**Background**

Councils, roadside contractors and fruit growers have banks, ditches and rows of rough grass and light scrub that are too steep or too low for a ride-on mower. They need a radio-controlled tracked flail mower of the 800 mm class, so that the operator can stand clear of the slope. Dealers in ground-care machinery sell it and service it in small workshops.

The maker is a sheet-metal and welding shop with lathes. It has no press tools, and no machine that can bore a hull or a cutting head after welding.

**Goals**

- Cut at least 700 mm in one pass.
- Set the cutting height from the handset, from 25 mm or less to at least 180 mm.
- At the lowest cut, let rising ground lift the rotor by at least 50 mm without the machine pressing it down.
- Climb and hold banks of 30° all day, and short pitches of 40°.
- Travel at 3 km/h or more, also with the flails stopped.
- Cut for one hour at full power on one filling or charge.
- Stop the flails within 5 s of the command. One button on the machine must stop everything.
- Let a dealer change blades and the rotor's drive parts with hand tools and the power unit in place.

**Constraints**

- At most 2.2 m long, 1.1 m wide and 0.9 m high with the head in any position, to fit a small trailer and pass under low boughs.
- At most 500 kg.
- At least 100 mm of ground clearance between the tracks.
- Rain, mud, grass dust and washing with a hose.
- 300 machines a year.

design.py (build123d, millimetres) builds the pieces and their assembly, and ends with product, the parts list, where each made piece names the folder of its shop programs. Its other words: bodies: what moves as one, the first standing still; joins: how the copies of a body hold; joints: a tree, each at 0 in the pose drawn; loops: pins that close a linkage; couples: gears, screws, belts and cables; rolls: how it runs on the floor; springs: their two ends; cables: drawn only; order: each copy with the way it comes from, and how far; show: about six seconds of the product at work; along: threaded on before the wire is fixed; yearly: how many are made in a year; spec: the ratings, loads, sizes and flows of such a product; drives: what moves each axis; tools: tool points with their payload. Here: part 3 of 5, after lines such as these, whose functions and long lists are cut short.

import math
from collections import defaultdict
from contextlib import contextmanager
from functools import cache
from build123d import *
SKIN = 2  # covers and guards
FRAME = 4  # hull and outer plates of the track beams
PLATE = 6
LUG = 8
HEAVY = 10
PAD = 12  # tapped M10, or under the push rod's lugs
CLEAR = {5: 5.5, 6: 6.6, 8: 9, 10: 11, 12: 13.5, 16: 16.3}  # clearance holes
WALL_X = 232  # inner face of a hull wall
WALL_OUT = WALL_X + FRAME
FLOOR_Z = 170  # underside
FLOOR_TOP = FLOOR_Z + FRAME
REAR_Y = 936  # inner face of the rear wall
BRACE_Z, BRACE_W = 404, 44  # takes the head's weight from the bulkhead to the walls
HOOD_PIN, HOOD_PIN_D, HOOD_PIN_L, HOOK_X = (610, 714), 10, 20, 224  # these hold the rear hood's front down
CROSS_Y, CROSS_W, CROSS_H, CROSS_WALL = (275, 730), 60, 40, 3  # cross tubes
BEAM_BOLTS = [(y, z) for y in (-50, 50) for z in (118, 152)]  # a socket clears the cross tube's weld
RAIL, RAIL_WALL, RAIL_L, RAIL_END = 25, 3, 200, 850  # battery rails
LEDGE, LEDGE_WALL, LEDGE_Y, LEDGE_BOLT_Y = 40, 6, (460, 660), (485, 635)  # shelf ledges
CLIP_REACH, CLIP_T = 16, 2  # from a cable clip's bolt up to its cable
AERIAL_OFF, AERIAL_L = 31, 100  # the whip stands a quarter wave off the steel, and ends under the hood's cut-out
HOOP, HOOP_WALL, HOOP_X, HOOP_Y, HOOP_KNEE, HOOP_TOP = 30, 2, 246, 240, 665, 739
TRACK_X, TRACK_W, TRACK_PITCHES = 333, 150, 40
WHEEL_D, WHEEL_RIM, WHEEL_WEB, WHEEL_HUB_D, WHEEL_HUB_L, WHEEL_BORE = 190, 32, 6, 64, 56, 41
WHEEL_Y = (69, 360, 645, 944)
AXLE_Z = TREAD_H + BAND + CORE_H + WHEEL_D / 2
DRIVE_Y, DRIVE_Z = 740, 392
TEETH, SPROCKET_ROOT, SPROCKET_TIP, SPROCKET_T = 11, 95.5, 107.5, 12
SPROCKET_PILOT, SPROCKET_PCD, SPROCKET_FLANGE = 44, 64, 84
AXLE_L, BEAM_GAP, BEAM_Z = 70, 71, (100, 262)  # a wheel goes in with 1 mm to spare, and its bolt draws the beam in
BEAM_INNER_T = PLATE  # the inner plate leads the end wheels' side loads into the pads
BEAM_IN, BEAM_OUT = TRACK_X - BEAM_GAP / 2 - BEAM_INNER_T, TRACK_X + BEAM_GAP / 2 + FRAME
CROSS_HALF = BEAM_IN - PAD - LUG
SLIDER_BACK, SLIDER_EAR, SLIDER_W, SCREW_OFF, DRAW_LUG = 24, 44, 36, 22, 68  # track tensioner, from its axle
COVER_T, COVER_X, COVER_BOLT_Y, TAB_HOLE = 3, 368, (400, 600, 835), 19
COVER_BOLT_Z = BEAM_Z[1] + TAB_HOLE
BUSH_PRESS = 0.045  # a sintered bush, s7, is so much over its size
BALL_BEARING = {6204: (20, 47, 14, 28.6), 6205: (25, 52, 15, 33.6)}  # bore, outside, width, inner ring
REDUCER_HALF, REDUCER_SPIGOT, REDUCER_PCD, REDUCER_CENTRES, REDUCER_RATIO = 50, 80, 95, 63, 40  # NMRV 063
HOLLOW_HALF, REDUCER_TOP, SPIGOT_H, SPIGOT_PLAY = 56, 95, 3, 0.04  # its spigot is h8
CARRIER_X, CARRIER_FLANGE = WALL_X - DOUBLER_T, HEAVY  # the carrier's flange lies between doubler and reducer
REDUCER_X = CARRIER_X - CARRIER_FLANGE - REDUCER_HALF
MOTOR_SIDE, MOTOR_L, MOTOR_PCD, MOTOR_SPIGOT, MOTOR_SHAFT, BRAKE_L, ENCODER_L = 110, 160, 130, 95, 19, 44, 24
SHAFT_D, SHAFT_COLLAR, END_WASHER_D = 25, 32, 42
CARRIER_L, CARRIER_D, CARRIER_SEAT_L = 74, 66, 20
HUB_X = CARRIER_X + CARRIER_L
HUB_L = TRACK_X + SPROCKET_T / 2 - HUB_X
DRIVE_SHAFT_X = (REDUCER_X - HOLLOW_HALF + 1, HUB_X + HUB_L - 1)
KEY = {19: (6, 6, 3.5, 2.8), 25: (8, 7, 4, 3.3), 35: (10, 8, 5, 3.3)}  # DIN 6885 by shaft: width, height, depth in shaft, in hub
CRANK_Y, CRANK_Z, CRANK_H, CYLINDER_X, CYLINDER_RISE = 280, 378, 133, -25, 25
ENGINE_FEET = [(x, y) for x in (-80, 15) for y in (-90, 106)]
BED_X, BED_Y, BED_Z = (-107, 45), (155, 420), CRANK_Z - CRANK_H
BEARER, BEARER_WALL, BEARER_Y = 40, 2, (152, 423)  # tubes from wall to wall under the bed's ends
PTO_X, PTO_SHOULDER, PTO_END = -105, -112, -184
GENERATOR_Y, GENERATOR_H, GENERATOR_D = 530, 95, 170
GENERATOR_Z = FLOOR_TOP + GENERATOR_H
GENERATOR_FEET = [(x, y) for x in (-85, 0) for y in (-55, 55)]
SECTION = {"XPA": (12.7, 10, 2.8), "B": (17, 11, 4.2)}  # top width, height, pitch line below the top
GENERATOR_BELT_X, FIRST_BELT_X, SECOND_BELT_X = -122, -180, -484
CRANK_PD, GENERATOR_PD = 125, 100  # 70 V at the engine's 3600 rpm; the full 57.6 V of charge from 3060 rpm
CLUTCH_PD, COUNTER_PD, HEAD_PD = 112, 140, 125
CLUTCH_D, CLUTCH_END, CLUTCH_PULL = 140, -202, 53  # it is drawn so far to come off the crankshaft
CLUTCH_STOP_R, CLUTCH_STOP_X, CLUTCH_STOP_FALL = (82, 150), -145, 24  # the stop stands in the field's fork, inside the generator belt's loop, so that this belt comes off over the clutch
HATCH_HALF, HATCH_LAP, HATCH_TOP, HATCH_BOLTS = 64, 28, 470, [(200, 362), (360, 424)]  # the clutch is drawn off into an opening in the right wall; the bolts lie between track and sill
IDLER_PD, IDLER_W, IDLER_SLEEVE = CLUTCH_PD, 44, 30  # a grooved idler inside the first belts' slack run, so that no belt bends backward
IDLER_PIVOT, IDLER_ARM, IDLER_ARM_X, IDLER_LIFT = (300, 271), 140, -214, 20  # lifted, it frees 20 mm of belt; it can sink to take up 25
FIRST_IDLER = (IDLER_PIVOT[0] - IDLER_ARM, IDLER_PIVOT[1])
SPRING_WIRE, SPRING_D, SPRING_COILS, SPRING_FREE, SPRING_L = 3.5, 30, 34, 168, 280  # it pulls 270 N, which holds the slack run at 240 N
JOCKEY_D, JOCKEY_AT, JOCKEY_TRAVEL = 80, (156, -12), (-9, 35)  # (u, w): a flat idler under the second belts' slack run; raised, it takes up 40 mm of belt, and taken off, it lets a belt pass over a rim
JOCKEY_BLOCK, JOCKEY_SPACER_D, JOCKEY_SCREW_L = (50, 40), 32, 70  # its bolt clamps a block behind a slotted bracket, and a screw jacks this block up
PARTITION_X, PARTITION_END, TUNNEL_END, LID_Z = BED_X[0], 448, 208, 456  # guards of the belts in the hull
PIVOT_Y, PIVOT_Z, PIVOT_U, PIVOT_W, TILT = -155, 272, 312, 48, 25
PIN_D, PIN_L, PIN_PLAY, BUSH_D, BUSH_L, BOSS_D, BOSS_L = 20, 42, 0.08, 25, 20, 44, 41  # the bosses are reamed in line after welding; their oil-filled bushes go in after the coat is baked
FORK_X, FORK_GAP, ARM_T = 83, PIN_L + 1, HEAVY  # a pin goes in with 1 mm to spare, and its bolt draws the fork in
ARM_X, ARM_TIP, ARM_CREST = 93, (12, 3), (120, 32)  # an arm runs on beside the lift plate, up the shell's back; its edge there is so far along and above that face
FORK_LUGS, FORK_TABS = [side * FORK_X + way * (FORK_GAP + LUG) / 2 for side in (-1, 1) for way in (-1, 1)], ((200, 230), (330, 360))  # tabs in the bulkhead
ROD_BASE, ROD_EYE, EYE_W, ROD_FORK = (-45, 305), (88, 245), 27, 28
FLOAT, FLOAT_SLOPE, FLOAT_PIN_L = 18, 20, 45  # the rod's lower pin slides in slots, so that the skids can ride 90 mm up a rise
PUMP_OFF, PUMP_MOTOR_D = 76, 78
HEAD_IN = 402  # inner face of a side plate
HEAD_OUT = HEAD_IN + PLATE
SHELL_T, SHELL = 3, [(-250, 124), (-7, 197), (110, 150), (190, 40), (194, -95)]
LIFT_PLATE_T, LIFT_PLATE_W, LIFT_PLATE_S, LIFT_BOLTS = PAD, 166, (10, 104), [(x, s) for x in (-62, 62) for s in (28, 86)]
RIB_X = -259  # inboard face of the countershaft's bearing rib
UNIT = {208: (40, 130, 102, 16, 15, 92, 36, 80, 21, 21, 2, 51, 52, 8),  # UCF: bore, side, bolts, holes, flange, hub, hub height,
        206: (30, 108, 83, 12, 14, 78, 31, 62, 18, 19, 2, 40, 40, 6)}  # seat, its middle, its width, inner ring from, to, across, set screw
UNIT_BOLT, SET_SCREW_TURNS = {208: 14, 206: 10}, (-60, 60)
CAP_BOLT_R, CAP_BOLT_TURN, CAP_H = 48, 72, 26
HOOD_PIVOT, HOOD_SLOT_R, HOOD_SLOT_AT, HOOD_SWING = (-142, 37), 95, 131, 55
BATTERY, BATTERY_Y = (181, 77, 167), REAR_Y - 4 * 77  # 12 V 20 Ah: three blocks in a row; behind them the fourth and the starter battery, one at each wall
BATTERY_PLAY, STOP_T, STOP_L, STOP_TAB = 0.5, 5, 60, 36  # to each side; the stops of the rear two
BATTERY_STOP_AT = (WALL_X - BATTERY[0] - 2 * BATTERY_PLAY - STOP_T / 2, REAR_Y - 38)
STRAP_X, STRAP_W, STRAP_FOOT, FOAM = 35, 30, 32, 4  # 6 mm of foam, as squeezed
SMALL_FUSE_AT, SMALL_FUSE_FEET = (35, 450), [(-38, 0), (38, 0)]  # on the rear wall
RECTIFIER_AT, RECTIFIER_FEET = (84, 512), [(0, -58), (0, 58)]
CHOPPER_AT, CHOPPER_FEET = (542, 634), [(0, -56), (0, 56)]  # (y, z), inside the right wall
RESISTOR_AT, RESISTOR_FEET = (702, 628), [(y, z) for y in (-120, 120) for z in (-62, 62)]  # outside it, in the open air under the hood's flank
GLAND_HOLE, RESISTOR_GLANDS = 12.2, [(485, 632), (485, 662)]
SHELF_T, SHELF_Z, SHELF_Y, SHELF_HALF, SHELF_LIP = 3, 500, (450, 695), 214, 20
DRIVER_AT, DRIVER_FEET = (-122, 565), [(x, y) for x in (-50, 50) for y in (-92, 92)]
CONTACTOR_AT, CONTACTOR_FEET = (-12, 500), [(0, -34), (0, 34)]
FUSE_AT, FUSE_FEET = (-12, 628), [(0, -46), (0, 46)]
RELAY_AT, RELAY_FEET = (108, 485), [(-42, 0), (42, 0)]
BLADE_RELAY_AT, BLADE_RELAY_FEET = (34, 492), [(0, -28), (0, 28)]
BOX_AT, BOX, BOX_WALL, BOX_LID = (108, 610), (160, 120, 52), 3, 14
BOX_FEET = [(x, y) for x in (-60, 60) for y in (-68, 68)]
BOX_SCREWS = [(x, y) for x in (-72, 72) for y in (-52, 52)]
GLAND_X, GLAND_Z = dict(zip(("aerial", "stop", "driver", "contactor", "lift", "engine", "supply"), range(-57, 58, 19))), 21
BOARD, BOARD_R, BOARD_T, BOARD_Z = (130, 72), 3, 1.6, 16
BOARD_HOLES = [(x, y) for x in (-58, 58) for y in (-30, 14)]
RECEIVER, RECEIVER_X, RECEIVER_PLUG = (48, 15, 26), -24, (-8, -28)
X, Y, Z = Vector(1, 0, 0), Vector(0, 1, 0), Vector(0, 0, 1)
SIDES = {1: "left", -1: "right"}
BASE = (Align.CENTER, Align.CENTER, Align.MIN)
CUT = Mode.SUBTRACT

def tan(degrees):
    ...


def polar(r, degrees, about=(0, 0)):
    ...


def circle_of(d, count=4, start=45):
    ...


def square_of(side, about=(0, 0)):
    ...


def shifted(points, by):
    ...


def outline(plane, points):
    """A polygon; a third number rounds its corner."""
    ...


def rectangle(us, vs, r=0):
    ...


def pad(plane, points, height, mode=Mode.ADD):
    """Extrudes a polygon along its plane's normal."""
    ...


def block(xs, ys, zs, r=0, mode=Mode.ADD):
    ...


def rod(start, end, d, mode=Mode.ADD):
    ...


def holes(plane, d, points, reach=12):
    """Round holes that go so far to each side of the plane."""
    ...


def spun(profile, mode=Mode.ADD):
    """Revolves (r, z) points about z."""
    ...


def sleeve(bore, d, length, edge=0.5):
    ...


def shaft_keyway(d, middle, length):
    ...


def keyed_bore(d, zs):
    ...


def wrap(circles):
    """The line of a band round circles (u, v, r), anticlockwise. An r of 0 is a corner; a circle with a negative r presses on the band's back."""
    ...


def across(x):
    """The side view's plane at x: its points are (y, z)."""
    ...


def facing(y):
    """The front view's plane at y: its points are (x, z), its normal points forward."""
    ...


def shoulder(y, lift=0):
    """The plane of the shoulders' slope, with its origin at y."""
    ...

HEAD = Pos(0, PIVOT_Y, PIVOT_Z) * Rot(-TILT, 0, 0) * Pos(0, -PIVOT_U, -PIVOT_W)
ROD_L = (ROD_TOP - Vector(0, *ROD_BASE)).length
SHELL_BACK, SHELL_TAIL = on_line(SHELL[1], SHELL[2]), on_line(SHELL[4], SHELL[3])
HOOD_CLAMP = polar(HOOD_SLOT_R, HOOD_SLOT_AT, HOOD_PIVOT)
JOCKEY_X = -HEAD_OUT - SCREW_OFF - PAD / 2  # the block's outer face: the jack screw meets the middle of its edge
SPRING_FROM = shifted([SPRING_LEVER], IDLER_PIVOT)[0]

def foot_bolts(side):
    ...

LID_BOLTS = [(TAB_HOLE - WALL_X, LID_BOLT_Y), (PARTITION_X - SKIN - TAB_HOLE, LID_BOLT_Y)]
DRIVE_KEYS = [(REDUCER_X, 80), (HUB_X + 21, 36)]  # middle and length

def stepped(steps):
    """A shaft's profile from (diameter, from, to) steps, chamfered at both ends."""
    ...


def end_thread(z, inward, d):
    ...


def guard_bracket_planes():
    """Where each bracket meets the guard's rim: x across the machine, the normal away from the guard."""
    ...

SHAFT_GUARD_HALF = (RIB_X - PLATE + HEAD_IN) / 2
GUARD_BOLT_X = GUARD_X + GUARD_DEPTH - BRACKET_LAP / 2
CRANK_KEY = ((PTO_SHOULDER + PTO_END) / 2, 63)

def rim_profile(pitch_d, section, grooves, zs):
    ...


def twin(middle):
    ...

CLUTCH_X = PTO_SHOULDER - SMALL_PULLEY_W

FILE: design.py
def make_clutch():
    """Hub, rotor, armature and pulley as one, as they turn when the coil is on. With it off, springs press the armature to the brake."""
    middle, length, rim = CLUTCH_X - FIRST_BELT_X, CLUTCH_X - CLUTCH_END, CLUTCH_D / 2
    with BuildPart() as clutch:
        spun([(0, 0), (24, 0), (24, 0.9), (20, 0.9), (20, 18), (rim - 8, 18), (rim - 8, 6), (rim, 6), (rim, middle - 22, 2), *rim_profile(CLUTCH_PD, "B", twin(middle), (middle - 22, length)), (0, length)])
        keyed_bore(SHAFT_D, (0, length))
    return clutch.part


CLUTCH_SOCKET = (40, 80, 9)


def make_clutch_field():
    """Coil and brake, on a bearing on the hub. Its fork points at the generator."""
    rim, stop, (x, y, z), fork = CLUTCH_D / 2, CLUTCH_STOP_R[0], CLUTCH_SOCKET, Plane.XY.offset(1).rotated((0, 0, CLUTCH_STOP_FALL))
    with BuildPart() as field:
        spun([(20.05, 1), (rim - 4, 1), (rim - 4, 5), (rim - 9, 5), (rim - 9, 17.5), (24, 17.5), (24, 17.9), (20.05, 17.9)])
        pad(fork, rectangle((-14, 14), (rim - 12, stop + 18), 4), 4)
        pad(fork, rectangle((-PLATE / 2 - 1, PLATE / 2 + 1), (stop - 3, stop + 19)), 4, CUT)
        block((x - 8, x + 8), (rim - 30, y), (1, 5))
        block((x - 8, x + 8), (y - 14, y), (5, 2 * z - 1), 2)
    return field.part


def make_idler_roller():
    inside, half = IDLER_PD / 2 - 14, IDLER_W / 2
    with BuildPart() as roller:
        spun([(16.05, -13), (inside, -13), (inside, -half), *rim_profile(IDLER_PD, "B", twin(0), (-half, half)), (inside, half), (inside, 13), (16.05, 13)])
    return roller.part


def make_jockey_roller():
    rim, half = JOCKEY_D / 2, IDLER_W / 2
    with BuildPart() as roller:
        side = [(16.05, 13), (rim - 4, 13), (rim - 4, half), (rim, half, 1)]
        spun(side + [(p[0], -p[1], *p[2:]) for p in side[::-1]])
    return roller.part


def make_idler_sleeve():
    with BuildPart() as part:
        spun([(r, z - IDLER_SLEEVE / 2) for r, z in sleeve(12.1, 32, IDLER_SLEEVE)])
    return part.part


BELTS = {  # section, and the circles of the pitch line
    "generator": ("XPA", [(CRANK_Y, CRANK_Z, CRANK_PD / 2), (GENERATOR_Y, GENERATOR_Z, GENERATOR_PD / 2)]),
    "first": ("B", [(CRANK_Y, CRANK_Z, CLUTCH_PD / 2), (PIVOT_Y, PIVOT_Z, COUNTER_PD / 2), (*FIRST_IDLER, IDLER_PD / 2)]),
    "second": ("B", [(PIVOT_U, PIVOT_W, HEAD_PD / 2), (0, 0, HEAD_PD / 2), (*JOCKEY_AT, -JOCKEY_D / 2 - SECTION["B"][2])])}


def v_belt(which):
    section, circles = BELTS[which]
    width, height, below = SECTION[section]
    line, low = wrap(circles), width / 2 - height * tan(20)
    start = Plane(origin=line.position_at(0), x_dir=line.tangent_at(0).cross(Z), z_dir=line.tangent_at(0))
    with BuildPart() as belt:
        sweep(outline(start, [(below, -width / 2), (below, width / 2), (below - height, low), (below - height, -low)]), path=line)
    return belt.part


def make_generator_belt():
    return v_belt("generator")


def make_first_belt():
    return v_belt("first")


def make_second_belt():
    return v_belt("second")


MAGNETS = (80, -85, -20)  # the generator's rotor: diameter, and its ends along the shaft


def make_generator():
    with BuildPart() as generator:
        rod((PTO_X, 0, 0), (20, 0, 0), GENERATOR_D - 16)
        for x in range(PTO_X + 6, 14, 12):
            rod((x, 0, 0), (x + 5, 0, 0), GENERATOR_D)
        block((-100, 15), (-70, 70), (-GENERATOR_H, -60), 8)
        block((-30, 15), (-25, 25), (70, 100), 5)  # terminal box
        rod((PTO_X, 0, 0), (0, 0, 0), 35.1, CUT)
        rod((PTO_X - MAGNETS[1] + 0.1, 0, 0), (PTO_X - MAGNETS[2] - 0.1, 0, 0), MAGNETS[0] + 1, CUT)
        for x, y in GENERATOR_FEET:
            rod((x, y, -GENERATOR_H), (x, y, 24 - GENERATOR_H), 10, CUT)
    return generator.part


GENERATOR_END, GENERATOR_KEY = PTO_X - CLUTCH_X - 1, (PTO_X - GENERATOR_BELT_X, 16)


def make_generator_shaft():
    with BuildPart() as shaft:
        spun(stepped([(35, PTO_X + 1, MAGNETS[1]), MAGNETS, (35, MAGNETS[2], PTO_X - PTO_SHOULDER), (SHAFT_D, PTO_X - PTO_SHOULDER, GENERATOR_END)]))
        shaft_keyway(SHAFT_D, *GENERATOR_KEY)
        end_thread(GENERATOR_END, -1, 10)
    return shaft.part


# ======== Bought: bearings
def make_unit_housing(size):
    _, side, bolts, hole, flange, hub, high, seat, middle, width, *_ = UNIT[size]
    web = flange - 3
    with BuildPart() as housing:
        block((-side / 2, side / 2), (-side / 2, side / 2), (0, web), (side - bolts) / 2)
        fillet(housing.edges().group_by(Axis.Z)[-1], 2)
        for x, y in square_of(bolts):  # raised seats for the bolts
            rod((x, y, 1), (x, y, flange), side - bolts - 1)
        with Locations((0, 0, web)):
            Cone(hub / 2 + 1, hub / 2 - 2, high - web, align=BASE)
        if size == 208:  # bosses for the cap
            for x, y in circle_of(2 * CAP_BOLT_R, 2, CAP_BOLT_TURN):
                rod((x, y, web - 1), (x, y, high), 15)
                rod((x, y, high - 16), (x, y, high), 6, CUT)
        rod((hub / 2 - 4, 0, flange + 6), (hub / 2 + 9, 0, flange + 6), 6)  # grease nipple
        rod((0, 0, 0), (0, 0, high), seat - 6, CUT)
        rod((0, 0, middle - width / 2), (0, 0, middle + width / 2), seat, CUT)
        holes(Plane.XY, hole, square_of(bolts), flange)
    return housing.part


def make_unit_outer_ring(size):
    *_, seat, middle, width, _, _, ring, _ = UNIT[size]
    with BuildPart() as part:
        spun(rectangle((ring / 2 + 0.05, seat / 2), (middle - width / 2, middle + width / 2)))
    return part.part


def make_unit_inner_ring(size):
    bore, *_, start, end, ring, screw = UNIT[size]
    with BuildPart() as part:
        spun([(r, z + start) for r, z in sleeve(bore, ring, end - start)])
        for turn in SET_SCREW_TURNS:
            rod((*polar(bore / 4, turn), end - 5), (*polar(ring, turn), end - 5), screw, CUT)
    return part.part


def make_bearing_cap():
    hub = UNIT[208][5] / 2 - 2
    with BuildPart() as cap:
        spun([(hub - 8, 0), (hub, 0), (hub, 6), (hub - 4, 7), (hub - 6, CAP_H, 3), (0, CAP_H), (0, CAP_H - 4), (hub - 10, CAP_H - 4)])
        for x, y in circle_of(2 * CAP_BOLT_R, 2, CAP_BOLT_TURN):
            rod((x, y, 0), (x, y, 6), 15)
            rod((x, y, 0), (x, y, 7), CLEAR[6], CUT)
    return cap.part


def make_bearing_ring(size, outer):
    bore, outside, width, inner = BALL_BEARING[size]
    with BuildPart() as ring:
        spun(sleeve(inner + 0.6, outside, width, 0.3) if outer else rectangle((bore / 2, inner / 2), (0, width)))
    return ring.part


def make_pivot_bush():
    with BuildPart() as bush:
        spun(sleeve(PIN_D, BUSH_D + BUSH_PRESS, BUSH_L, 0.6))
    return bush.part


# ======== Bought: track drive. The reducer's output axis is z, its worm lies at +x and its motor toward +y
MOTOR = Plane(origin=(REDUCER_CENTRES, REDUCER_TOP, 0), x_dir=X, z_dir=Y)


def make_reducer_housing():
    with BuildPart() as housing:
        block((-72, 98), (-72, 72), (-REDUCER_HALF + 6, REDUCER_HALF - 6), 14)
        rod((0, 0, -REDUCER_HALF), (0, 0, REDUCER_HALF), 110)
        rod((0, 0, -REDUCER_HALF - SPIGOT_H), (0, 0, REDUCER_HALF + SPIGOT_H), REDUCER_SPIGOT - SPIGOT_PLAY)
        rod((REDUCER_CENTRES, -78, 0), (REDUCER_CENTRES, REDUCER_TOP - 12, 0), 70)
        pad(MOTOR.offset(-14), rectangle((-55, 55), (-55, 55), 6), 14)
        rod((0, 0, -60), (0, 0, 60), 40.1, CUT)
        rod((0, 0, -16), (0, 0, 16), 104, CUT)
        rod((REDUCER_CENTRES, -60, 0), (REDUCER_CENTRES, 50, 0), 26, CUT)
        rod((REDUCER_CENTRES, 45, 0), (REDUCER_CENTRES, REDUCER_TOP, 0), 32.1, CUT)
        holes(MOTOR, MOTOR_SPIGOT + 0.05, [(0, 0)], 4)
        holes(MOTOR, 8, circle_of(MOTOR_PCD), 14)
        for side in SIDES:
            holes(Plane.XY.offset(side * REDUCER_HALF), 8, circle_of(REDUCER_PCD), 16)
    return housing.part


def make_worm_wheel():
    with BuildPart() as wheel:
        Cylinder(20, 2 * HOLLOW_HALF)
        Cylinder(50.5, 31.8)
        keyed_bore(SHAFT_D, (-HOLLOW_HALF, HOLLOW_HALF))
    return wheel.part


def make_worm():
    """z runs along the motor's shaft, from the flange's face."""
    with BuildPart() as worm:
        rod((0, 0, -154.9), (0, 0, -48), 24)
        rod((0, 0, -49), (0, 0, -5), 32)
        keyed_bore(MOTOR_SHAFT, (-40.1, 0))
    return worm.part


def make_motor_stator():
    half = MOTOR_SIDE / 2
    with BuildPart() as stator:
        block((-half, half), (-half, half), (0, 12), 6)
        pad(Plane.XY.offset(12), [(u * a, v * b) for u, v, flip in ((1, 1, 1), (-1, 1, -1), (-1, -1, 1), (1, -1, -1)) for a, b in ((half, 20), (20, half))[::flip]], MOTOR_L - 12)
        rod((0, 0, -3), (0, 0, 0), MOTOR_SPIGOT)
        block((-half - 16, -half + 2), (-16, 16), (85, 120), 3)  # power socket
        rod((0, 0, -3), (0, 0, MOTOR_L), MOTOR_SHAFT + 0.1, CUT)
        rod((0, 0, 22), (0, 0, MOTOR_L - 18), 59, CUT)
        holes(Plane.XY, CLEAR[8], circle_of(MOTOR_PCD))
    return stator.part


def make_motor_rotor():
    with BuildPart() as rotor:
        spun(stepped([(MOTOR_SHAFT, -40, 22.1), (58, 22.1, MOTOR_L - 18.1), (MOTOR_SHAFT, MOTOR_L - 18.1, MOTOR_L + BRAKE_L + 10)]))
        shaft_keyway(MOTOR_SHAFT, -22, 28)
    return rotor.part


def make_motor_brake():
    with BuildPart() as brake:
        spun(sleeve(MOTOR_SHAFT + 0.2, 103, BRAKE_L, 2))
    return brake.part


def make_motor_encoder():
    with BuildPart() as encoder:
        spun([(10, 0), (38, 0), (38, ENCODER_L, 5), (0, ENCODER_L), (0, 12), (10, 12)])
        rod((-36, 0, 12), (-52, 0, 12), 15)  # signal and brake socket
    return encoder.part


# ======== Bought: electro-hydraulic push rod, along z from its lower pin
def rod_eye(z, d):
    rod((-EYE_W / 2, 0, z), (EYE_W / 2, 0, z), d)
    rod((-EYE_W, 0, z), (EYE_W, 0, z), 16.2, CUT)


PUMP_END = 275


def make_push_rod_body():
    with BuildPart() as body:
        block((-EYE_W / 2, EYE_W / 2), (-16, 16), (10, 52))
        rod_eye(0, 40)
        rod((0, 0, 50), (0, 0, 255), 60)  # cylinder in its oil tank
        rod((0, 0, 255), (0, 0, 267), 46)
        block((-46, 46), (-34, PUMP_OFF + 46), (101, 131), 5)  # pump and valve block
        block((-43, 43), (PUMP_OFF - 43, PUMP_OFF + 43), (131, 140), 10)
        rod((0, PUMP_OFF, 140), (0, PUMP_OFF, PUMP_END), PUMP_MOTOR_D)
        fillet(body.edges().group_by(Axis.Z)[-1], 3)
        rod((0, PUMP_OFF, PUMP_END), (0, PUMP_OFF, PUMP_END + 2), 36)
        pad(Plane.XY.offset(PUMP_END), shifted(circle_of(20, 6), (14, PUMP_OFF + 22)), 12)  # cable gland
        for x, y in square_of(68, (0, PUMP_OFF)):
            rod((x, y, 140), (x, y, 146), 10)
            pad(Plane.XY.offset(143), shifted(circle_of(5.8, 6), (x, y)), 3, CUT)
        for y in (-8, 50):  # valve screws
            pad(across(46), shifted(circle_of(11, 6), (y, 116)), 4)
        rod((0, 0, 123), (0, 0, 267), 25.1, CUT)
    return body.part


def make_push_rod_ram():
    with BuildPart() as ram:
        rod((0, 0, 138), (0, 0, ROD_L - 18), 25)
        rod_eye(ROD_L, 48)
    return ram.part


# ======== Bought: electrics
def lead_battery(terminals):
    with BuildPart() as battery:
        Box(*BATTERY, align=BASE)
        fillet(battery.edges().filter_by(Axis.Z) + battery.edges().group_by(Axis.Z)[-1], 3)
        for x, y in terminals:
            rod((x, y, BATTERY[2] - 1), (x, y, BATTERY[2] + 8), 12)
    return battery.part


POST_X = 76
STARTER_POSTS = [(-POST_X, -24), (POST_X, -24)]


def make_traction_battery():
    return lead_battery([(-POST_X, 0), (POST_X, 0)])


def make_starter_battery():
    return lead_battery(STARTER_POSTS)


def make_battery_foam():
    front, rear, top = BATTERY_Y - FOAM, REAR_Y - BATTERY[1] - 4, BATTERY[2] + FOAM
    with BuildPart() as foam:
        pad(across(-STRAP_W / 2), [(front, 12), (BATTERY_Y, 12), (BATTERY_Y, BATTERY[2]), (rear, BATTERY[2]), (rear, top), (front, top, SKIN)], STRAP_W)
    return foam.part


def make_cable_clip(d):
    """Its cable runs along y."""
    centre = d / 2 + CLIP_T
    with BuildPart() as clip:
        block((-8, CLIP_REACH), (-7.5, 7.5), (0, CLIP_T))
        rod((CLIP_REACH, -7.5, centre), (CLIP_REACH, 7.5, centre), 2 * centre - 0.2)
        rod((CLIP_REACH, -7.5, centre), (CLIP_REACH, 7.5, centre), d + 0.2, CUT)
        holes(Plane.XY, CLEAR[6], [(0, 0)])
    return clip.part


def flanged_case(size, feet, studs=(), fins=0):
    """A case on a 3 mm base with mounting holes, with terminal studs or cooling fins on top."""
    (w, l, h), reach = size, [max(abs(p[k]) for p in feet) + 8 for k in (0, 1)]
    with BuildPart() as case:
        block((-max(w / 2, reach[0]), max(w / 2, reach[0])), (-max(l / 2, reach[1]), max(l / 2, reach[1])), (0, 3), 4)
        block((-w / 2, w / 2), (-l / 2, l / 2), (3, h), 4)
        for k in range(fins):
            x = (k + 0.5) * (w - 10) / fins - w / 2 + 5
            block((x - 1.5, x + 1.5), (-l / 2 + 6, l / 2 - 34), (h, h + 16))
        for x, y in studs:
            rod((x, y, h), (x, y, h + 10), 8)
        holes(Plane.XY, CLEAR[6] if feet is RECTIFIER_FEET else CLEAR[5], feet, 3)
    return case.part


DRIVER, CONTACTOR, FUSE, RELAY, RECTIFIER = (140, 165, 42), (44, 50, 58), (30, 72, 26), (64, 40, 40), (84, 96, 30)
DRIVER_STUDS, CONTACTOR_STUDS, FUSE_STUDS = [(x, 68) for x in range(-55, 56, 22)], [(-12, 10), (12, 10)], [(0, -25), (0, 25)]
RELAY_STUDS, RECTIFIER_STUDS = [(x, 0) for x in (-22, 0, 22)], [(x, 34) for x in range(-35, 36, 14)]
BLADE_RELAY, BLADE_RELAY_STUDS = (30, 40, 36), [(0, -10), (0, 10)]


CHOPPER, CHOPPER_STUDS, RESISTOR = (50, 92, 28), [(0, z) for z in (-33, -11, 11, 33)], (300, 107, 42)


def make_brake_chopper():
    return flanged_case(CHOPPER, CHOPPER_FEET, CHOPPER_STUDS)


def make_brake_resistor():
    (length, width, high), half = RESISTOR, RESISTOR_FEET[-1][1] + 8
    with BuildPart() as resistor:
        block((-length / 2, length / 2), (-half, half), (0, 3), 4)
        pad(across(-length / 2), [(-width / 2, 3), (width / 2, 3), (width / 2 - 10, high, 4), (10 - width / 2, high, 4)], length)
        for y in range(-32, 33, 8):  # cooling grooves
            block((-length / 2, length / 2), (y - 2, y + 2), (high - 3, high), mode=CUT)
        holes(Plane.XY, CLEAR[5], RESISTOR_FEET, 3)
    return resistor.part


def make_servo_driver():
    return flanged_case(DRIVER, DRIVER_FEET, DRIVER_STUDS, 12)


def make_contactor():
    return flanged_case(CONTACTOR, CONTACTOR_FEET, CONTACTOR_STUDS)


def make_fuse_holder():
    return flanged_case(FUSE, FUSE_FEET, FUSE_STUDS)


SMALL_FUSE, SMALL_FUSE_STUDS = (60, 30, 20), [(x, 0) for x in (-20, 0, 20)]


def make_fuse_box():
    return flanged_case(SMALL_FUSE, SMALL_FUSE_FEET, SMALL_FUSE_STUDS)


def make_lift_relay():
    return flanged_case(RELAY, RELAY_FEET, RELAY_STUDS)


def make_blade_relay():
    return flanged_case(BLADE_RELAY, BLADE_RELAY_FEET, BLADE_RELAY_STUDS)


def make_rectifier():
    return flanged_case(RECTIFIER, RECTIFIER_FEET, RECTIFIER_STUDS, 8)

def box_walls(zs):
    (w, l, _), wall = BOX, BOX_WALL
    block((-w / 2, w / 2), (-l / 2, l / 2), zs[0], 6)
    block((wall - w / 2, w / 2 - wall), (wall - l / 2, l / 2 - wall), zs[1], 3, CUT)
    for x, y in BOX_SCREWS:
        rod((x, y, zs[0][0]), (x, y, zs[0][1]), 12)


def make_control_box():
    with BuildPart() as box:
        box_walls([(0, BOX[2]), (BOX_WALL, BOX[2])])
        for x, y in BOX_FEET:
            block((x - 9, x + 9), (y - 9, y + 9), (0, 3), 2)
        holes(Plane.XY, CLEAR[5], BOX_FEET, 3)
        for x, y in BOARD_HOLES:
            rod((x, y, 1), (x, y, BOARD_Z), 7)
        holes(Plane.XY.offset(BOARD_Z), 3, BOARD_HOLES, 9)
        holes(Plane.XY.offset(BOX[2]), 4, BOX_SCREWS, 14)
        holes(facing(BOX[1] / 2), GLAND_HOLE, [(x, GLAND_Z) for x in GLAND_X.values()], BOX_WALL)
    return box.part


def make_control_box_lid():
    with BuildPart() as lid:
        box_walls([(0, BOX_LID), (0, BOX_LID - BOX_WALL)])
        holes(Plane.XY, 4.5, BOX_SCREWS, BOX_LID)
    return lid.part


def make_cable_gland():
    with BuildPart() as gland:
        spun([(3.5, -8), (6, -8), (6, 5.5), (8.3, 5.5), (8.3, 17), (6, 22), (3.5, 22)])
        pad(Plane.XY, circle_of(17.3, 6), 3.5)
        holes(Plane.XY, 7, [(0, 0)])
    return gland.part


def make_gland_nut():
    with BuildPart() as nut:
        extrude(hexagon(15), amount=5)
        holes(Plane.XY, 12, [(0, 0)])
    return nut.part


def make_receiver():
    with BuildPart() as receiver:
        Box(*RECEIVER, align=BASE)
        fillet(receiver.edges().filter_by(Axis.Y), 2)
    return receiver.part


def make_stop_button_body():
    with BuildPart() as body:
        spun([(0, -13), (11, -13), (11, 0), (14.75, 0), (14.75, 11, 1.2), (9.2, 11), (9.2, 5), (0, 5)])
    return body.part


def make_stop_button_head():
    with BuildPart() as head:
        spun([(0, 10), (9.1, 10), (9.1, 20), (20, 20, 1.5), (20, 39, 9), (0, 39)])
    return head.part


def make_stop_button_contacts():
    with BuildPart() as contacts:
        block((-14.75, 14.75), (-14.75, 14.75), (-19, -13), 2)
        block((-10, 10), (-19, 19), (-47, -19))
    return contacts.part


def make_isolator():
    with BuildPart() as isolator:
        spun([(0, -44), (24, -44), (24, -PLATE), (11, -PLATE), (11, 16), (0, 16)])
        block((-4, 4), (-10, 10), (16, 42), 2)  # key
        for x in (-13, 13):
            rod((x, 0, -44), (x, 0, -58), 8)
            rod((0, x, -44), (0, x, -52), 7)  # 12 V
    return isolator.part


def make_ring_nut():
    """Its face is at z = -SKIN."""
    with BuildPart() as nut:
        spun(rectangle((11, 14.5), (-SKIN - 6, -SKIN)))
        holes(Plane.XY, 2.9, circle_of(29, 12, 0))
    return nut.part


def make_aerial_nut():
    with BuildPart() as nut:
        extrude(hexagon(10), amount=3)
        holes(Plane.XY, 6, [(0, 0)])
    return nut.part


def make_aerial():
    with BuildPart() as aerial:
        spun([(0, -12), (3, -12), (3, 0), (6, 0), (6, AERIAL_OFF + 6, 2), (0, AERIAL_OFF + 6)])
        rod((0, 0, AERIAL_OFF), (0, AERIAL_L, AERIAL_OFF), 9)
    return aerial.part


# ======== Bought: fasteners
PITCH = {3: 0.5, 4: 0.7, 5: 0.8, 6: 1, 8: 1.25, 10: 1.5, 12: 1.75, 14: 2, 16: 2}
FLANGE_BOLT = {5: (8, 5.4, 11.8, 1), 6: (10, 6.6, 14.2, 1.1), 8: (13, 8.1, 18, 1.2), 10: (15, 9.2, 22.3, 1.5), 12: (16, 11.5, 26.6, 1.8), 14: (18, 12.8, 30.5, 2.1), 16: (21, 14.4, 35, 2.4)}  # DIN 6921
FLANGE_NUT = {5: (8, 5, 11.8, 1), 6: (10, 6, 14.2, 1.1), 10: (15, 10, 21.8, 1.5), 12: (18, 12, 26, 1.8)}  # DIN 6923: across flats, height, flange, its edge
HEX_NUT = {10: (16, 8.4, 11.4), 12: (18, 10.8, 14.4), 16: (24, 14.8, 19.6)}  # across flats, height, height with a nylon insert


def hexagon(across_flats):
    with BuildSketch() as sketch:
        RegularPolygon(across_flats / 2, 6, major_radius=False)
    return sketch.sketch


def hex_head(across_flats, height, flange=0, edge=0):
    extrude(hexagon(across_flats), amount=height)
    Cone(0.475 * across_flats + 1.732 * height, 0.475 * across_flats, height, align=BASE, mode=Mode.INTERSECT)
    if flange:
        spun([(0, 0), (flange / 2, 0), (flange / 2, edge), (across_flats / 2 - 0.5, edge + 0.22 * (flange - across_flats)), (0, edge + 0.22 * (flange - across_flats))])


def shank(d, length):
    spun([(0, 0), (d / 2, 0), (d / 2, 0.6 - length), (d / 2 - 0.6, -length), (0, -length)])


def make_flange_bolt(d, length):
    with BuildPart() as bolt:
        hex_head(*FLANGE_BOLT[d])
        shank(d, length)
    return bolt.part


def make_flange_nut(d):
    with BuildPart() as nut:
        hex_head(*FLANGE_NUT[d])
        holes(Plane.XY, d, [(0, 0)], 20)
    return nut.part


def make_weld_nut():
    with BuildPart() as nut:
        hex_head(10, 7)
        Cylinder(18.5 / 2, 1.8, align=BASE)
        holes(Plane.XY, 6, [(0, 0)])
    return nut.part


def make_hood_pin():
    with BuildPart() as pin:
        Cylinder(HOOD_PIN_D / 2, HOOD_PIN_L, align=BASE)
        chamfer(pin.edges().filter_by(GeomType.CIRCLE), 1)
    return pin.part


def make_hex_bolt(length):
    with BuildPart() as bolt:
        hex_head(16, 6.4)
        shank(10, length)
    return bolt.part


def make_hex_nut(d, nylon=False):
    flats, height, in_all = HEX_NUT[d]
    with BuildPart() as nut:
        hex_head(flats, height)
        if nylon:
            spun([(0, height), (0.47 * flats, height), (0.4 * flats, in_all), (0, in_all)])
        holes(Plane.XY, d, [(0, 0)], 20)
    return nut.part


def make_cap_screw(d, length, head, height):
    with BuildPart() as screw:
        Cylinder(head / 2, height, align=BASE)
        shank(d, length)
        extrude(hexagon(0.75 * d).moved(Pos(0, 0, 0.45 * height)), amount=height, mode=CUT)
    return screw.part


def make_float_pin():
    """ISO 7379: its nut seats on the shoulder, and leaves the lugs free."""
    with BuildPart() as pin:
        spun([(0, 11), (12, 11, 1), (12, 0), (7.99, 0), (7.99, -FLOAT_PIN_L), (6, -FLOAT_PIN_L), (6, -FLOAT_PIN_L - 17.4), (5.4, -FLOAT_PIN_L - 18), (0, -FLOAT_PIN_L - 18)])
        extrude(hexagon(8).moved(Pos(0, 0, 5)), amount=6, mode=CUT)
    return pin.part


def make_set_screw(d, length):
    with BuildPart() as screw:
        shank(d, length)
        extrude(hexagon(d / 2), amount=-0.39 * length, mode=CUT)
    return screw.part


def make_washer(bore, d, t):
    with BuildPart() as washer:
        spun(rectangle((bore / 2, d / 2), (0, t)))
    return washer.part


def make_key(shaft, length):
    width, height, *_ = KEY[shaft]
    with BuildPart() as key:
        with BuildSketch():
            SlotOverall(length, width)
        extrude(amount=height)
    return key.part


# ======== Layout, in the order of assembly
PLACES, BODIES, JOINS, JOINTS, COUPLES, STEPS = defaultdict(list), defaultdict(list, hull=[]), [], [], [], [[]]
HERE, SET_SCREW_L = Location(), {6: 5, 8: 6}


def listed(vector):
    return [round(v, 4) + 0 for v in vector]


def aimed(origin, z, x=None):
    return Plane(origin=origin, z_dir=z, x_dir=x).location


def up(place, by):
    return place * Pos(0, 0, by)


def down(place, by):
    """So far below a place, and upside down: where a nut sits on a bolt."""
    return place * Pos(0, 0, -by) * Rot(180, 0, 0)


def normal(place):
    return Plane(place).z_dir


def copy_of(name, place, body="hull", **joins):
    PLACES[name].append(place)
    copy = f"{name}-{len(PLACES[name])}"
    BODIES[body].append(copy)
    JOINS.extend([copy, other, how] for how, others in joins.items() for other in ([others] if isinstance(others, str) else others))
    return copy


def put(copies, *path):
    """One step of assembly; the path runs from the place outward."""
    STEPS[-1].append({"put": copies, "path": [listed(move) for move in path]} if path else {"put": copies})
    return copies


def fit(name, places, body="hull", way=None, travel=60, then=(), **joins):
    """A copy at each place, in one step. They come along their own z, unless a way is given."""
    many = isinstance(places, list)
    places = places if many else [places]
    path = [(way or normal(places[0])) * travel, *then] if STEPS[-1] else []
    copies = put([copy_of(name, place, body, **joins) for place in places], *path)
    return copies if many else copies[0]


def laid_on(name, places):  # endless belts and tracks are bent in and rolled on while their tensioners are slack
    copies = [copy_of(name, place, body) for place, body in places]
    STEPS[-1] += [{"put": [copy], "in_place": "wound"} for copy in copies]
    return copies


@contextmanager
def group(name, *path):
    """Built aside, then brought in."""
    STEPS.append([])
    yield
    steps = STEPS.pop()
    STEPS[0].append({"group": name, "steps": steps})
    put(["@" + name], *path)


def bolts(d, length, place, points=((0, 0),), body="hull", grip=0, then=(), nut_then=()):
    """Flange bolts at points of a face; with a grip, they get nuts."""
    seats = [place * Pos(*p) for p in points]
    copies = fit(f"Flange bolt M{d}x{length}", seats, body, travel=length + (30 if then else 2), then=then)
    if grip:
        fit(f"Flange nut M{d}", [down(seat, grip) for seat in seats], body, travel=length - grip + 2, then=nut_then)
    return copies


def key(shaft, d, middle, length, body):
    return fit(f"Key {KEY[d][0]}x{KEY[d][1]}x{length}", shaft * aimed((d / 2 - KEY[d][2], 0, middle), X, Z), body, travel=10)


def shaft_end(place, body, then=()):
    fit("End washer", place, body, travel=10, then=then)
    fit("Shaft end bolt", up(place, FRAME), body, travel=40 if then else 27, then=then)


def hinge(name, on, at, moves=None, **more):
    JOINTS.append({"name": name, "type": "hinge", "on": on, "moves": moves or name, "at": listed(at), "axis": listed(X), **more})


def ball_bearing(size, place, outer, inner, way, seat=(), shaft=()):
    """The ring that turns is pressed: into its seat, or onto its shaft."""
    put([copy_of(f"Bearing {size} outer ring", place, outer, press=seat), copy_of(f"Bearing {size} inner ring", place, inner, press=shaft)], way * 60)


def bearing_unit(size, place, shaft, then=()):
    """Gives the steps that tighten its two set screws, once the shaft is in."""
    bore, _, pitch, _, flange, *_, end, ring, screw = UNIT[size]
    parts = (("housing", "head"), ("outer ring", "head"), ("inner ring", shaft))
    put([copy_of(f"UCF{size} {part}", place, body) for part, body in parts], normal(place) * 60, *then)
    length, grip = {206: (35, flange + PLATE), 208: (30, 0)}[size]
    bolts(UNIT_BOLT[size], length, up(place, flange), square_of(pitch), "head", grip, then, [HEAD_Y * 200])
    return lambda: [fit(f"Set screw M{screw}", place * Rot(0, 0, turn) * aimed((bore / 2 + SET_SCREW_L[screw], 0, end - 5), X), shaft, travel=10) for turn in SET_SCREW_TURNS]


def hull():
    floor = fit("Hull floor", Pos(0, 0, FLOOR_Z))
    walls = {side: fit(f"Hull wall {hand}", HERE, way=side * X, weld=floor) for side, hand in SIDES.items()}
    bulkhead = fit("Bulkhead", HERE, way=-Y, weld=[floor, *walls.values()])
    fit("Rear wall", Pos(0, REAR_Y, 0), way=Y, weld=[floor, *walls.values()])
    fit("Engine bed", Pos(0, CRANK_Y, BED_Z), travel=600, weld=floor)
    tunnel = fit("Belt tunnel", HERE, travel=600, weld=[floor, bulkhead, walls[-1]])
    fit("Clutch stop", Pos(0, CRANK_Y, CRANK_Z) * Rot(-CLUTCH_STOP_FALL, 0, 0), way=Z, travel=600, weld=tunnel)
    fit("Weld nut", [aimed((-WALL_X, *p), X) for p in HATCH_BOLTS], travel=45, then=[Y * 25, Z * 400], weld=walls[-1])
    fit("Spring anchor", Pos(IDLER_ARM_X, SPRING_FROM[0] + SPRING_L, SPRING_FROM[1]), travel=600, weld=floor)
    for (x, y), way, on in zip(LID_BOLTS, (X, -X), (walls[-1], tunnel)):
        fit("Cover tab", aimed(Vector(x, y, LID_Z) - way * TAB_HOLE, way, -Z), way=Z, travel=300, weld=on)
    fit("Bulkhead brace", Pos(0, PLATE, BRACE_Z), weld=[bulkhead, *walls.values()])
    fit("Engine bearer", [Pos(0, y, FLOOR_Z - BEARER / 2) for y in BEARER_Y], way=-Z, weld=floor)
    for y in CROSS_Y:
        tube = fit("Cross tube", Pos(0, y, FLOOR_Z - CROSS_H / 2), way=-Z, weld=floor)
        for side in SIDES:
            fit("End plate", Pos(side * (CROSS_HALF + LUG / 2) - LUG / 2, y, 0), way=side * X, weld=tube)
    fit("Pivot lug", [Pos(x - LUG / 2, 0, 0) for x in FORK_LUGS], way=-Y, weld=bulkhead)
    for side, wall in walls.items():
        fit("Battery stop", Pos(side * BATTERY_STOP_AT[0], BATTERY_STOP_AT[1], FLOOR_TOP), travel=600, weld=floor)
        fit("Reducer doubler", aimed((side * WALL_X, DRIVE_Y, DRIVE_Z), -side * X, -Z), weld=wall)
        fit("Drive gusset", Pos(0, DRIVE_Y, 0) * Rot(0, 0, 90 - 90 * side), weld=[wall, tube])
        fit("Weld nut", [down(shoulder(HOOP_Y).location * Pos(*p), SKIN + FRAME) for p in foot_bolts(side)], travel=20, weld=wall)
        fit("Battery rail", aimed((side * (BATTERY[0] / 2 + BATTERY_PLAY), RAIL_END, FLOOR_TOP), -Y, X if side > 0 else Z), way=Z, travel=600, weld=floor)
        fit("Shelf ledge", aimed((side * WALL_X, LEDGE_Y[side > 0], SHELF_Z), -side * Y, -side * X), way=Z, travel=260, weld=wall)
        fit("Hood pin", aimed((side * WALL_OUT, *HOOD_PIN), -side * X), way=side * X, weld=wall)
        fit("Rod lug", Pos(side * (ROD_FORK + LUG) / 2 - LUG / 2, 0, 0), way=-Y, weld=bulkhead)


def track_drive(side):
    hand, out = SIDES[side], side * X
    axle, motor, on_axis = f"{hand} track", f"{hand} motor", lambda x, z=out: aimed((side * x, DRIVE_Y, DRIVE_Z), z, Y)
    reducer = on_axis(REDUCER_X, X)
    flange = reducer * MOTOR.location
    fit("Bearing carrier", on_axis(CARRIER_X), way=-out, travel=CARRIER_L + 20, then=[Z * 450])
    with group(f"{hand} gear motor", -out * 60, Z * 450):
        _, wheel, worm = put([copy_of("Reducer housing", reducer), copy_of("Worm wheel", reducer, axle), copy_of("Worm", flange, motor)])
        with group(f"{hand} servo motor", Z * 60):
            parts = (("stator", 0, "hull"), ("rotor", 0, motor), ("brake", MOTOR_L, "hull"), ("encoder", MOTOR_L + BRAKE_L, "hull"))
            stator, rotor, *_ = put([copy_of(f"Motor {part}", up(flange, z), body) for part, z, body in parts])
            key(flange, MOTOR_SHAFT, -22, 28, motor)
        fit("Flange bolt M8x25", [flange * Pos(*p, 12) for p in circle_of(MOTOR_PCD)], travel=220)
    fit("Flange bolt M8x35", [on_axis(WALL_OUT) * Pos(*p) for p in circle_of(REDUCER_PCD)], travel=100)
    shaft = on_axis(DRIVE_SHAFT_X[0])
    keyed = lambda middle, length: key(shaft, SHAFT_D, middle - DRIVE_SHAFT_X[0], length, axle)
    with group(f"{hand} drive shaft", out * 200):
        journal = fit("Drive shaft", shaft, axle)
        keyed(*DRIVE_KEYS[0])
    shaft_end(on_axis(REDUCER_X - HOLLOW_HALF, -out), axle)
    ball_bearing(6205, on_axis(HUB_X - BALL_BEARING[6205][2]), "hull", axle, out, shaft=journal)
    keyed(*DRIVE_KEYS[1])
    fit("Sprocket hub", on_axis(HUB_X), axle)
    sprocket = fit("Sprocket", on_axis(HUB_X + HUB_L - SPROCKET_T), axle)
    bolts(8, 25, on_axis(HUB_X + HUB_L), circle_of(SPROCKET_PCD), axle)
    shaft_end(on_axis(HUB_X + HUB_L), axle)
    hinge(axle, "hull", (side * TRACK_X, DRIVE_Y, DRIVE_Z))
    hinge(motor, "hull", flange.position, axis=listed(Z))
    COUPLES.append({"follows": motor, "drive": axle, "ratio": REDUCER_RATIO, "between": [worm, wheel], "unit": True})
    return sprocket, [stator, rotor]


def track_wheel(side, number, y):
    body, middle, width = f"{SIDES[side]} wheel {number}", aimed((side * TRACK_X, y, AXLE_Z), X, Y), BALL_BEARING[6204][2]
    with group(body, -Z * 160):
        wheel = fit("Track wheel", middle, body)
        ball_bearing(6204, up(middle, WHEEL_HUB_L / 2 - width), body, "hull", X, seat=wheel)
        fit("Wheel axle", middle, way=-X, travel=80)
        ball_bearing(6204, down(middle, WHEEL_HUB_L / 2 - width), body, "hull", -X, seat=wheel)
        fit("Wheel spacer", up(middle, WHEEL_HUB_L / 2), travel=12)
        fit("Wheel spacer", down(middle, WHEEL_HUB_L / 2), travel=12)
    hinge(body, "hull", middle.position)
    return body, wheel


def undercarriage(side, sprocket):
    hand, out = SIDES[side], side * X
    ends = {WHEEL_Y[0]: Y, WHEEL_Y[-1]: -Y}
    tensioners = [(aimed((side * x, y, AXLE_Z), way, inward.cross(way)), x) for y, inward in ends.items() for x, way in ((BEAM_IN, -out), (BEAM_OUT, out))]
    with group(f"{hand} beam", -Z * 180):
        outer = fit(f"Track beam {hand}", Pos(side * BEAM_OUT, 0, 0))
        inner = fit("Beam inner plate", Pos(side * (BEAM_IN + BEAM_INNER_T / 2) - BEAM_INNER_T / 2, 0, 0), way=-out, weld=outer)
        fit("Beam pad", [Pos(side * (BEAM_IN - PAD / 2) - PAD / 2, y, 0) for y in CROSS_Y], way=-out, weld=inner)
        fit("Cover tab", [Pos(side * (COVER_X - PLATE / 2) - PLATE / 2, y, BEAM_Z[1]) for y in COVER_BOLT_Y], weld=outer)
        for place, x in tensioners:
            fit("Tension lug", place * Pos(0, DRAW_LUG, 0), weld=inner if x == BEAM_IN else outer)
        wheels = [track_wheel(side, number, y) for number, y in enumerate(WHEEL_Y, 1)]
        for place, _ in tensioners:
            fit("Tension slider", place)
        for y in WHEEL_Y:
            more = PLATE * (y in ends)
            bolts(12, 110 if more else 100, aimed((side * (BEAM_IN - more), y, AXLE_Z), -out, Y), grip=BEAM_OUT - BEAM_IN + 2 * more)
        for place, _ in tensioners:
            along = place * aimed((0, 0, SCREW_OFF), Y, X)
            fit("Lock nut M10", up(along, DRAW_LUG + HEAVY), way=normal(place))
            fit("Tension screw", up(along, SLIDER_EAR + 60), travel=62)
    for y in CROSS_Y:
        bolts(10, 20, aimed((side * CROSS_HALF, y, 0), -out, Y), [(u, -side * z) for u, z in BEAM_BOLTS])
    track, = laid_on("Track", [(across(side * TRACK_X).location, "hull")])
    COUPLES.extend({"follows": body, "drive": f"{hand} track", "between": [wheel, sprocket], "belt": track} for body, wheel in wheels)
    fit("Sprocket cover", Pos(side * (COVER_X + COVER_T / 2) - COVER_T / 2, 0, 0), way=out)
    bolts(6, 10, aimed((side * (COVER_X + COVER_T), 0, COVER_BOLT_Z), out, Y), [(y, 0) for y in COVER_BOLT_Y])
    return [list(wheel) for wheel in (wheels[0], wheels[-1])]


ENGINE_PARTS = {  # material, finish, grams
    "Engine block": ("aluminium A380", "aluminium", 21000), "Valve cover": ("steel DC01", "chrome", 250), "Fan shroud": ("steel DC01", "#202124 paint", 2600),
    "Fuel tank": ("steel DC01", "#202124 paint", 2200), "Air cleaner": ("PP", "#3b3b41 plastic", 900), "Carburettor": ("aluminium A380", "aluminium", 600),
    "Muffler": ("steel DC01", "#2a2a2d paint", 2600), "Muffler cage": ("mild steel S235", "#17181a paint", 400), "Starter motor": ("steel DC01", "#202124 paint", 1900),
    "Oil filler": ("mild steel S235", "#202124 paint", 290), "Dipstick": ("PA6", "black plastic", 30), "Oil drain": ("mild steel S235", "zinc steel", 90)}


def power_unit():
    take_off = lambda y, z: aimed((PTO_X, y, z), -X, Z)
    crank, spindle = take_off(CRANK_Y, CRANK_Z), take_off(GENERATOR_Y, GENERATOR_Z)
    with group("generator set", Z * 600):
        put([copy_of("Generator", Pos(0, GENERATOR_Y, GENERATOR_Z)), copy_of("Generator shaft", spindle, "generator")])
        key(spindle, SHAFT_D, *GENERATOR_KEY, "generator")
        driven = fit("Generator pulley", up(spindle, PTO_X - PTO_SHOULDER), "generator")
        shaft_end(up(spindle, PTO_X - CLUTCH_X), "generator")
    bolts(10, 25, down(Pos(0, GENERATOR_Y, FLOOR_Z), 0), GENERATOR_FEET)
    with group("engine", Z * 520):
        put([*[copy_of(name, Pos(0, CRANK_Y, CRANK_Z)) for name in ENGINE_PARTS], copy_of("Crankshaft", crank, "crank")])
        key(crank, SHAFT_D, PTO_X - CRANK_KEY[0], CRANK_KEY[1], "crank")
        driver = fit("Crank pulley", up(crank, PTO_X - PTO_SHOULDER), "crank", travel=110)
    fit("Flange bolt M10x25", [down(Pos(x, CRANK_Y + y, BED_Z), FRAME) for x, y in ENGINE_FEET], travel=110)
    belt, = laid_on("Generator belt", [(across(GENERATOR_BELT_X).location, "hull")])
    clutch, end = up(crank, PTO_X - CLUTCH_X), up(crank, PTO_X - CLUTCH_END)
    put([copy_of("Clutch", clutch, "crank"), copy_of("Clutch field", clutch)], -X * CLUTCH_PULL, Z * 95, X * 30, Y * 20, Z * 400)
    fit("End washer", end, "crank", travel=10)
    fit("Clutch bolt", up(end, FRAME), "crank", travel=41)
    fit("Clutch hatch", Pos(-WALL_OUT - SKIN, 0, 0), way=-X, travel=18, then=[-Y * 420])
    fit("Flange bolt M6x12", [aimed((-WALL_OUT - SKIN, *p), -X) for p in HATCH_BOLTS], travel=14)
    hinge("crank", "hull", crank.position)
    hinge("generator", "hull", spindle.position)
    COUPLES.append({"follows": "generator", "drive": "crank", "between": [driven, driver], "belt": belt})


def pivot_bearing(boss, middle, body):
    """Two bushes and a pin, for a boss that is welded, reamed and coated."""
    for end in (up, down):
        fit("Pivot bush", end(middle, BOSS_L / 2 - BUSH_L), body, travel=30, press=boss)
    fit("Pivot pin", up(middle, -PIN_L / 2))


def first_idler():
    place, root = aimed((FIRST_BELT_X, *FIRST_IDLER), X, Y), aimed((-WALL_X, *IDLER_PIVOT), X, Y)
    with group("idler on its arm", Y * 110, Z * 110, X * 35, Z * 400):
        with group("idler arm, welded, reamed and coated"):
            arm = fit("Idler arm", Pos(IDLER_ARM_X, *IDLER_PIVOT), "idler arm")
            boss = fit("Pivot boss", up(root, (PIN_L - BOSS_L) / 2), "idler arm", weld=arm)
        pivot_bearing(boss, up(root, PIN_L / 2), "idler arm")
        bolts(12, 65, down(place, FIRST_BELT_X - IDLER_ARM_X), body="idler arm")
        fit("First idler spacer", down(place, IDLER_SLEEVE / 2), "idler arm", X)
        put([copy_of("Idler roller", place, "first idler"), copy_of("Idler sleeve", place, "idler arm")], X * 60)
        fit("Flange nut M12", up(place, IDLER_SLEEVE / 2), "idler arm", travel=22)
    fit("Large washer M12", up(root, PIN_L), travel=10)
    bolts(12, 65, down(root, FRAME), grip=FRAME + PIN_L + 3)
    fit("Idler spring", aimed((IDLER_ARM_X + LUG / 2, *SPRING_FROM), Y, X), way=X, travel=40, then=[Z * 600])
    hinge("idler arm", "hull", root.position, range=[-IDLER_LIFT, 0], holds_by="load")  # the spring presses it onto the belts, and their tension holds it there
    hinge("first idler", "idler arm", place.position)


HEAD_Y, HEAD_Z = Plane(HEAD).y_dir, normal(HEAD)
JOCKEY_LUG_W = JOCKEY_AT[1] + JOCKEY_TRAVEL[0] - JOCKEY_BLOCK[1] / 2 - 2
GUARD_SEATS = [HEAD * plane.location * Pos(GUARD_BOLT_X, 0, 0) for plane in guard_bracket_planes()]


def on_head(x, u, w, z=X):
    return HEAD * aimed((x, u, w), z, Y)


def head_weldment():
    """Gives the pivot's bosses, and their middles."""
    shell = fit("Head shell", HEAD, "head")
    for side, hand in SIDES.items():
        plate = fit(f"Side plate {hand}", HEAD * Pos(side * (HEAD_IN + PLATE / 2) - PLATE / 2, 0, 0), "head", side * X, weld=shell)
        for d, points in ((UNIT_BOLT[208], square_of(UNIT[208][2])), (10, [HOOD_PIVOT, HOOD_CLAMP])):
            fit(f"Weld bush M{d}", [on_head(side * (HEAD_OUT - d), *p, side * X) for p in points], "head", -side * X, 20, weld=plate)
    fit("Guard bracket", [up(seat, -SKIN - PLATE) for seat in GUARD_SEATS], "head", -X, weld=plate)
    fit("Jockey bracket", HEAD * Pos(JOCKEY_X, *JOCKEY_AT), "head", -X, weld=plate)
    fit("Tension lug", HEAD * aimed((-HEAD_OUT, JOCKEY_AT[0], JOCKEY_LUG_W), -X, Y), "head", weld=plate)
    fit("Nut strip", [HEAD * SHELL_BACK.location * Pos(x, 0, -SHELL_T - HEAVY) for x, _ in LIFT_BOLTS[::2]], "head", -HEAD_Z, 360, weld=shell)
    rib = fit("Bearing rib", HEAD * Pos(RIB_X - PLATE, 0, 0), "head", HEAD_Y, 200, weld=shell)
    fit("Shaft guard", HEAD * Pos(SHAFT_GUARD_HALF - HEAD_IN, PIVOT_U, PIVOT_W), "head", HEAD_Y, 200, weld=[rib, plate])
    bosses = []
    for side in SIDES:
        arm = fit("Head arm", HEAD * Pos(side * ARM_X - ARM_T / 2, 0, 0), "head", HEAD_Y, 200, weld=shell)
        middle = on_head(side * FORK_X, PIVOT_U, PIVOT_W)
        bosses.append((fit("Pivot boss", up(middle, -BOSS_L / 2), "head", weld=arm), middle))
    return bosses
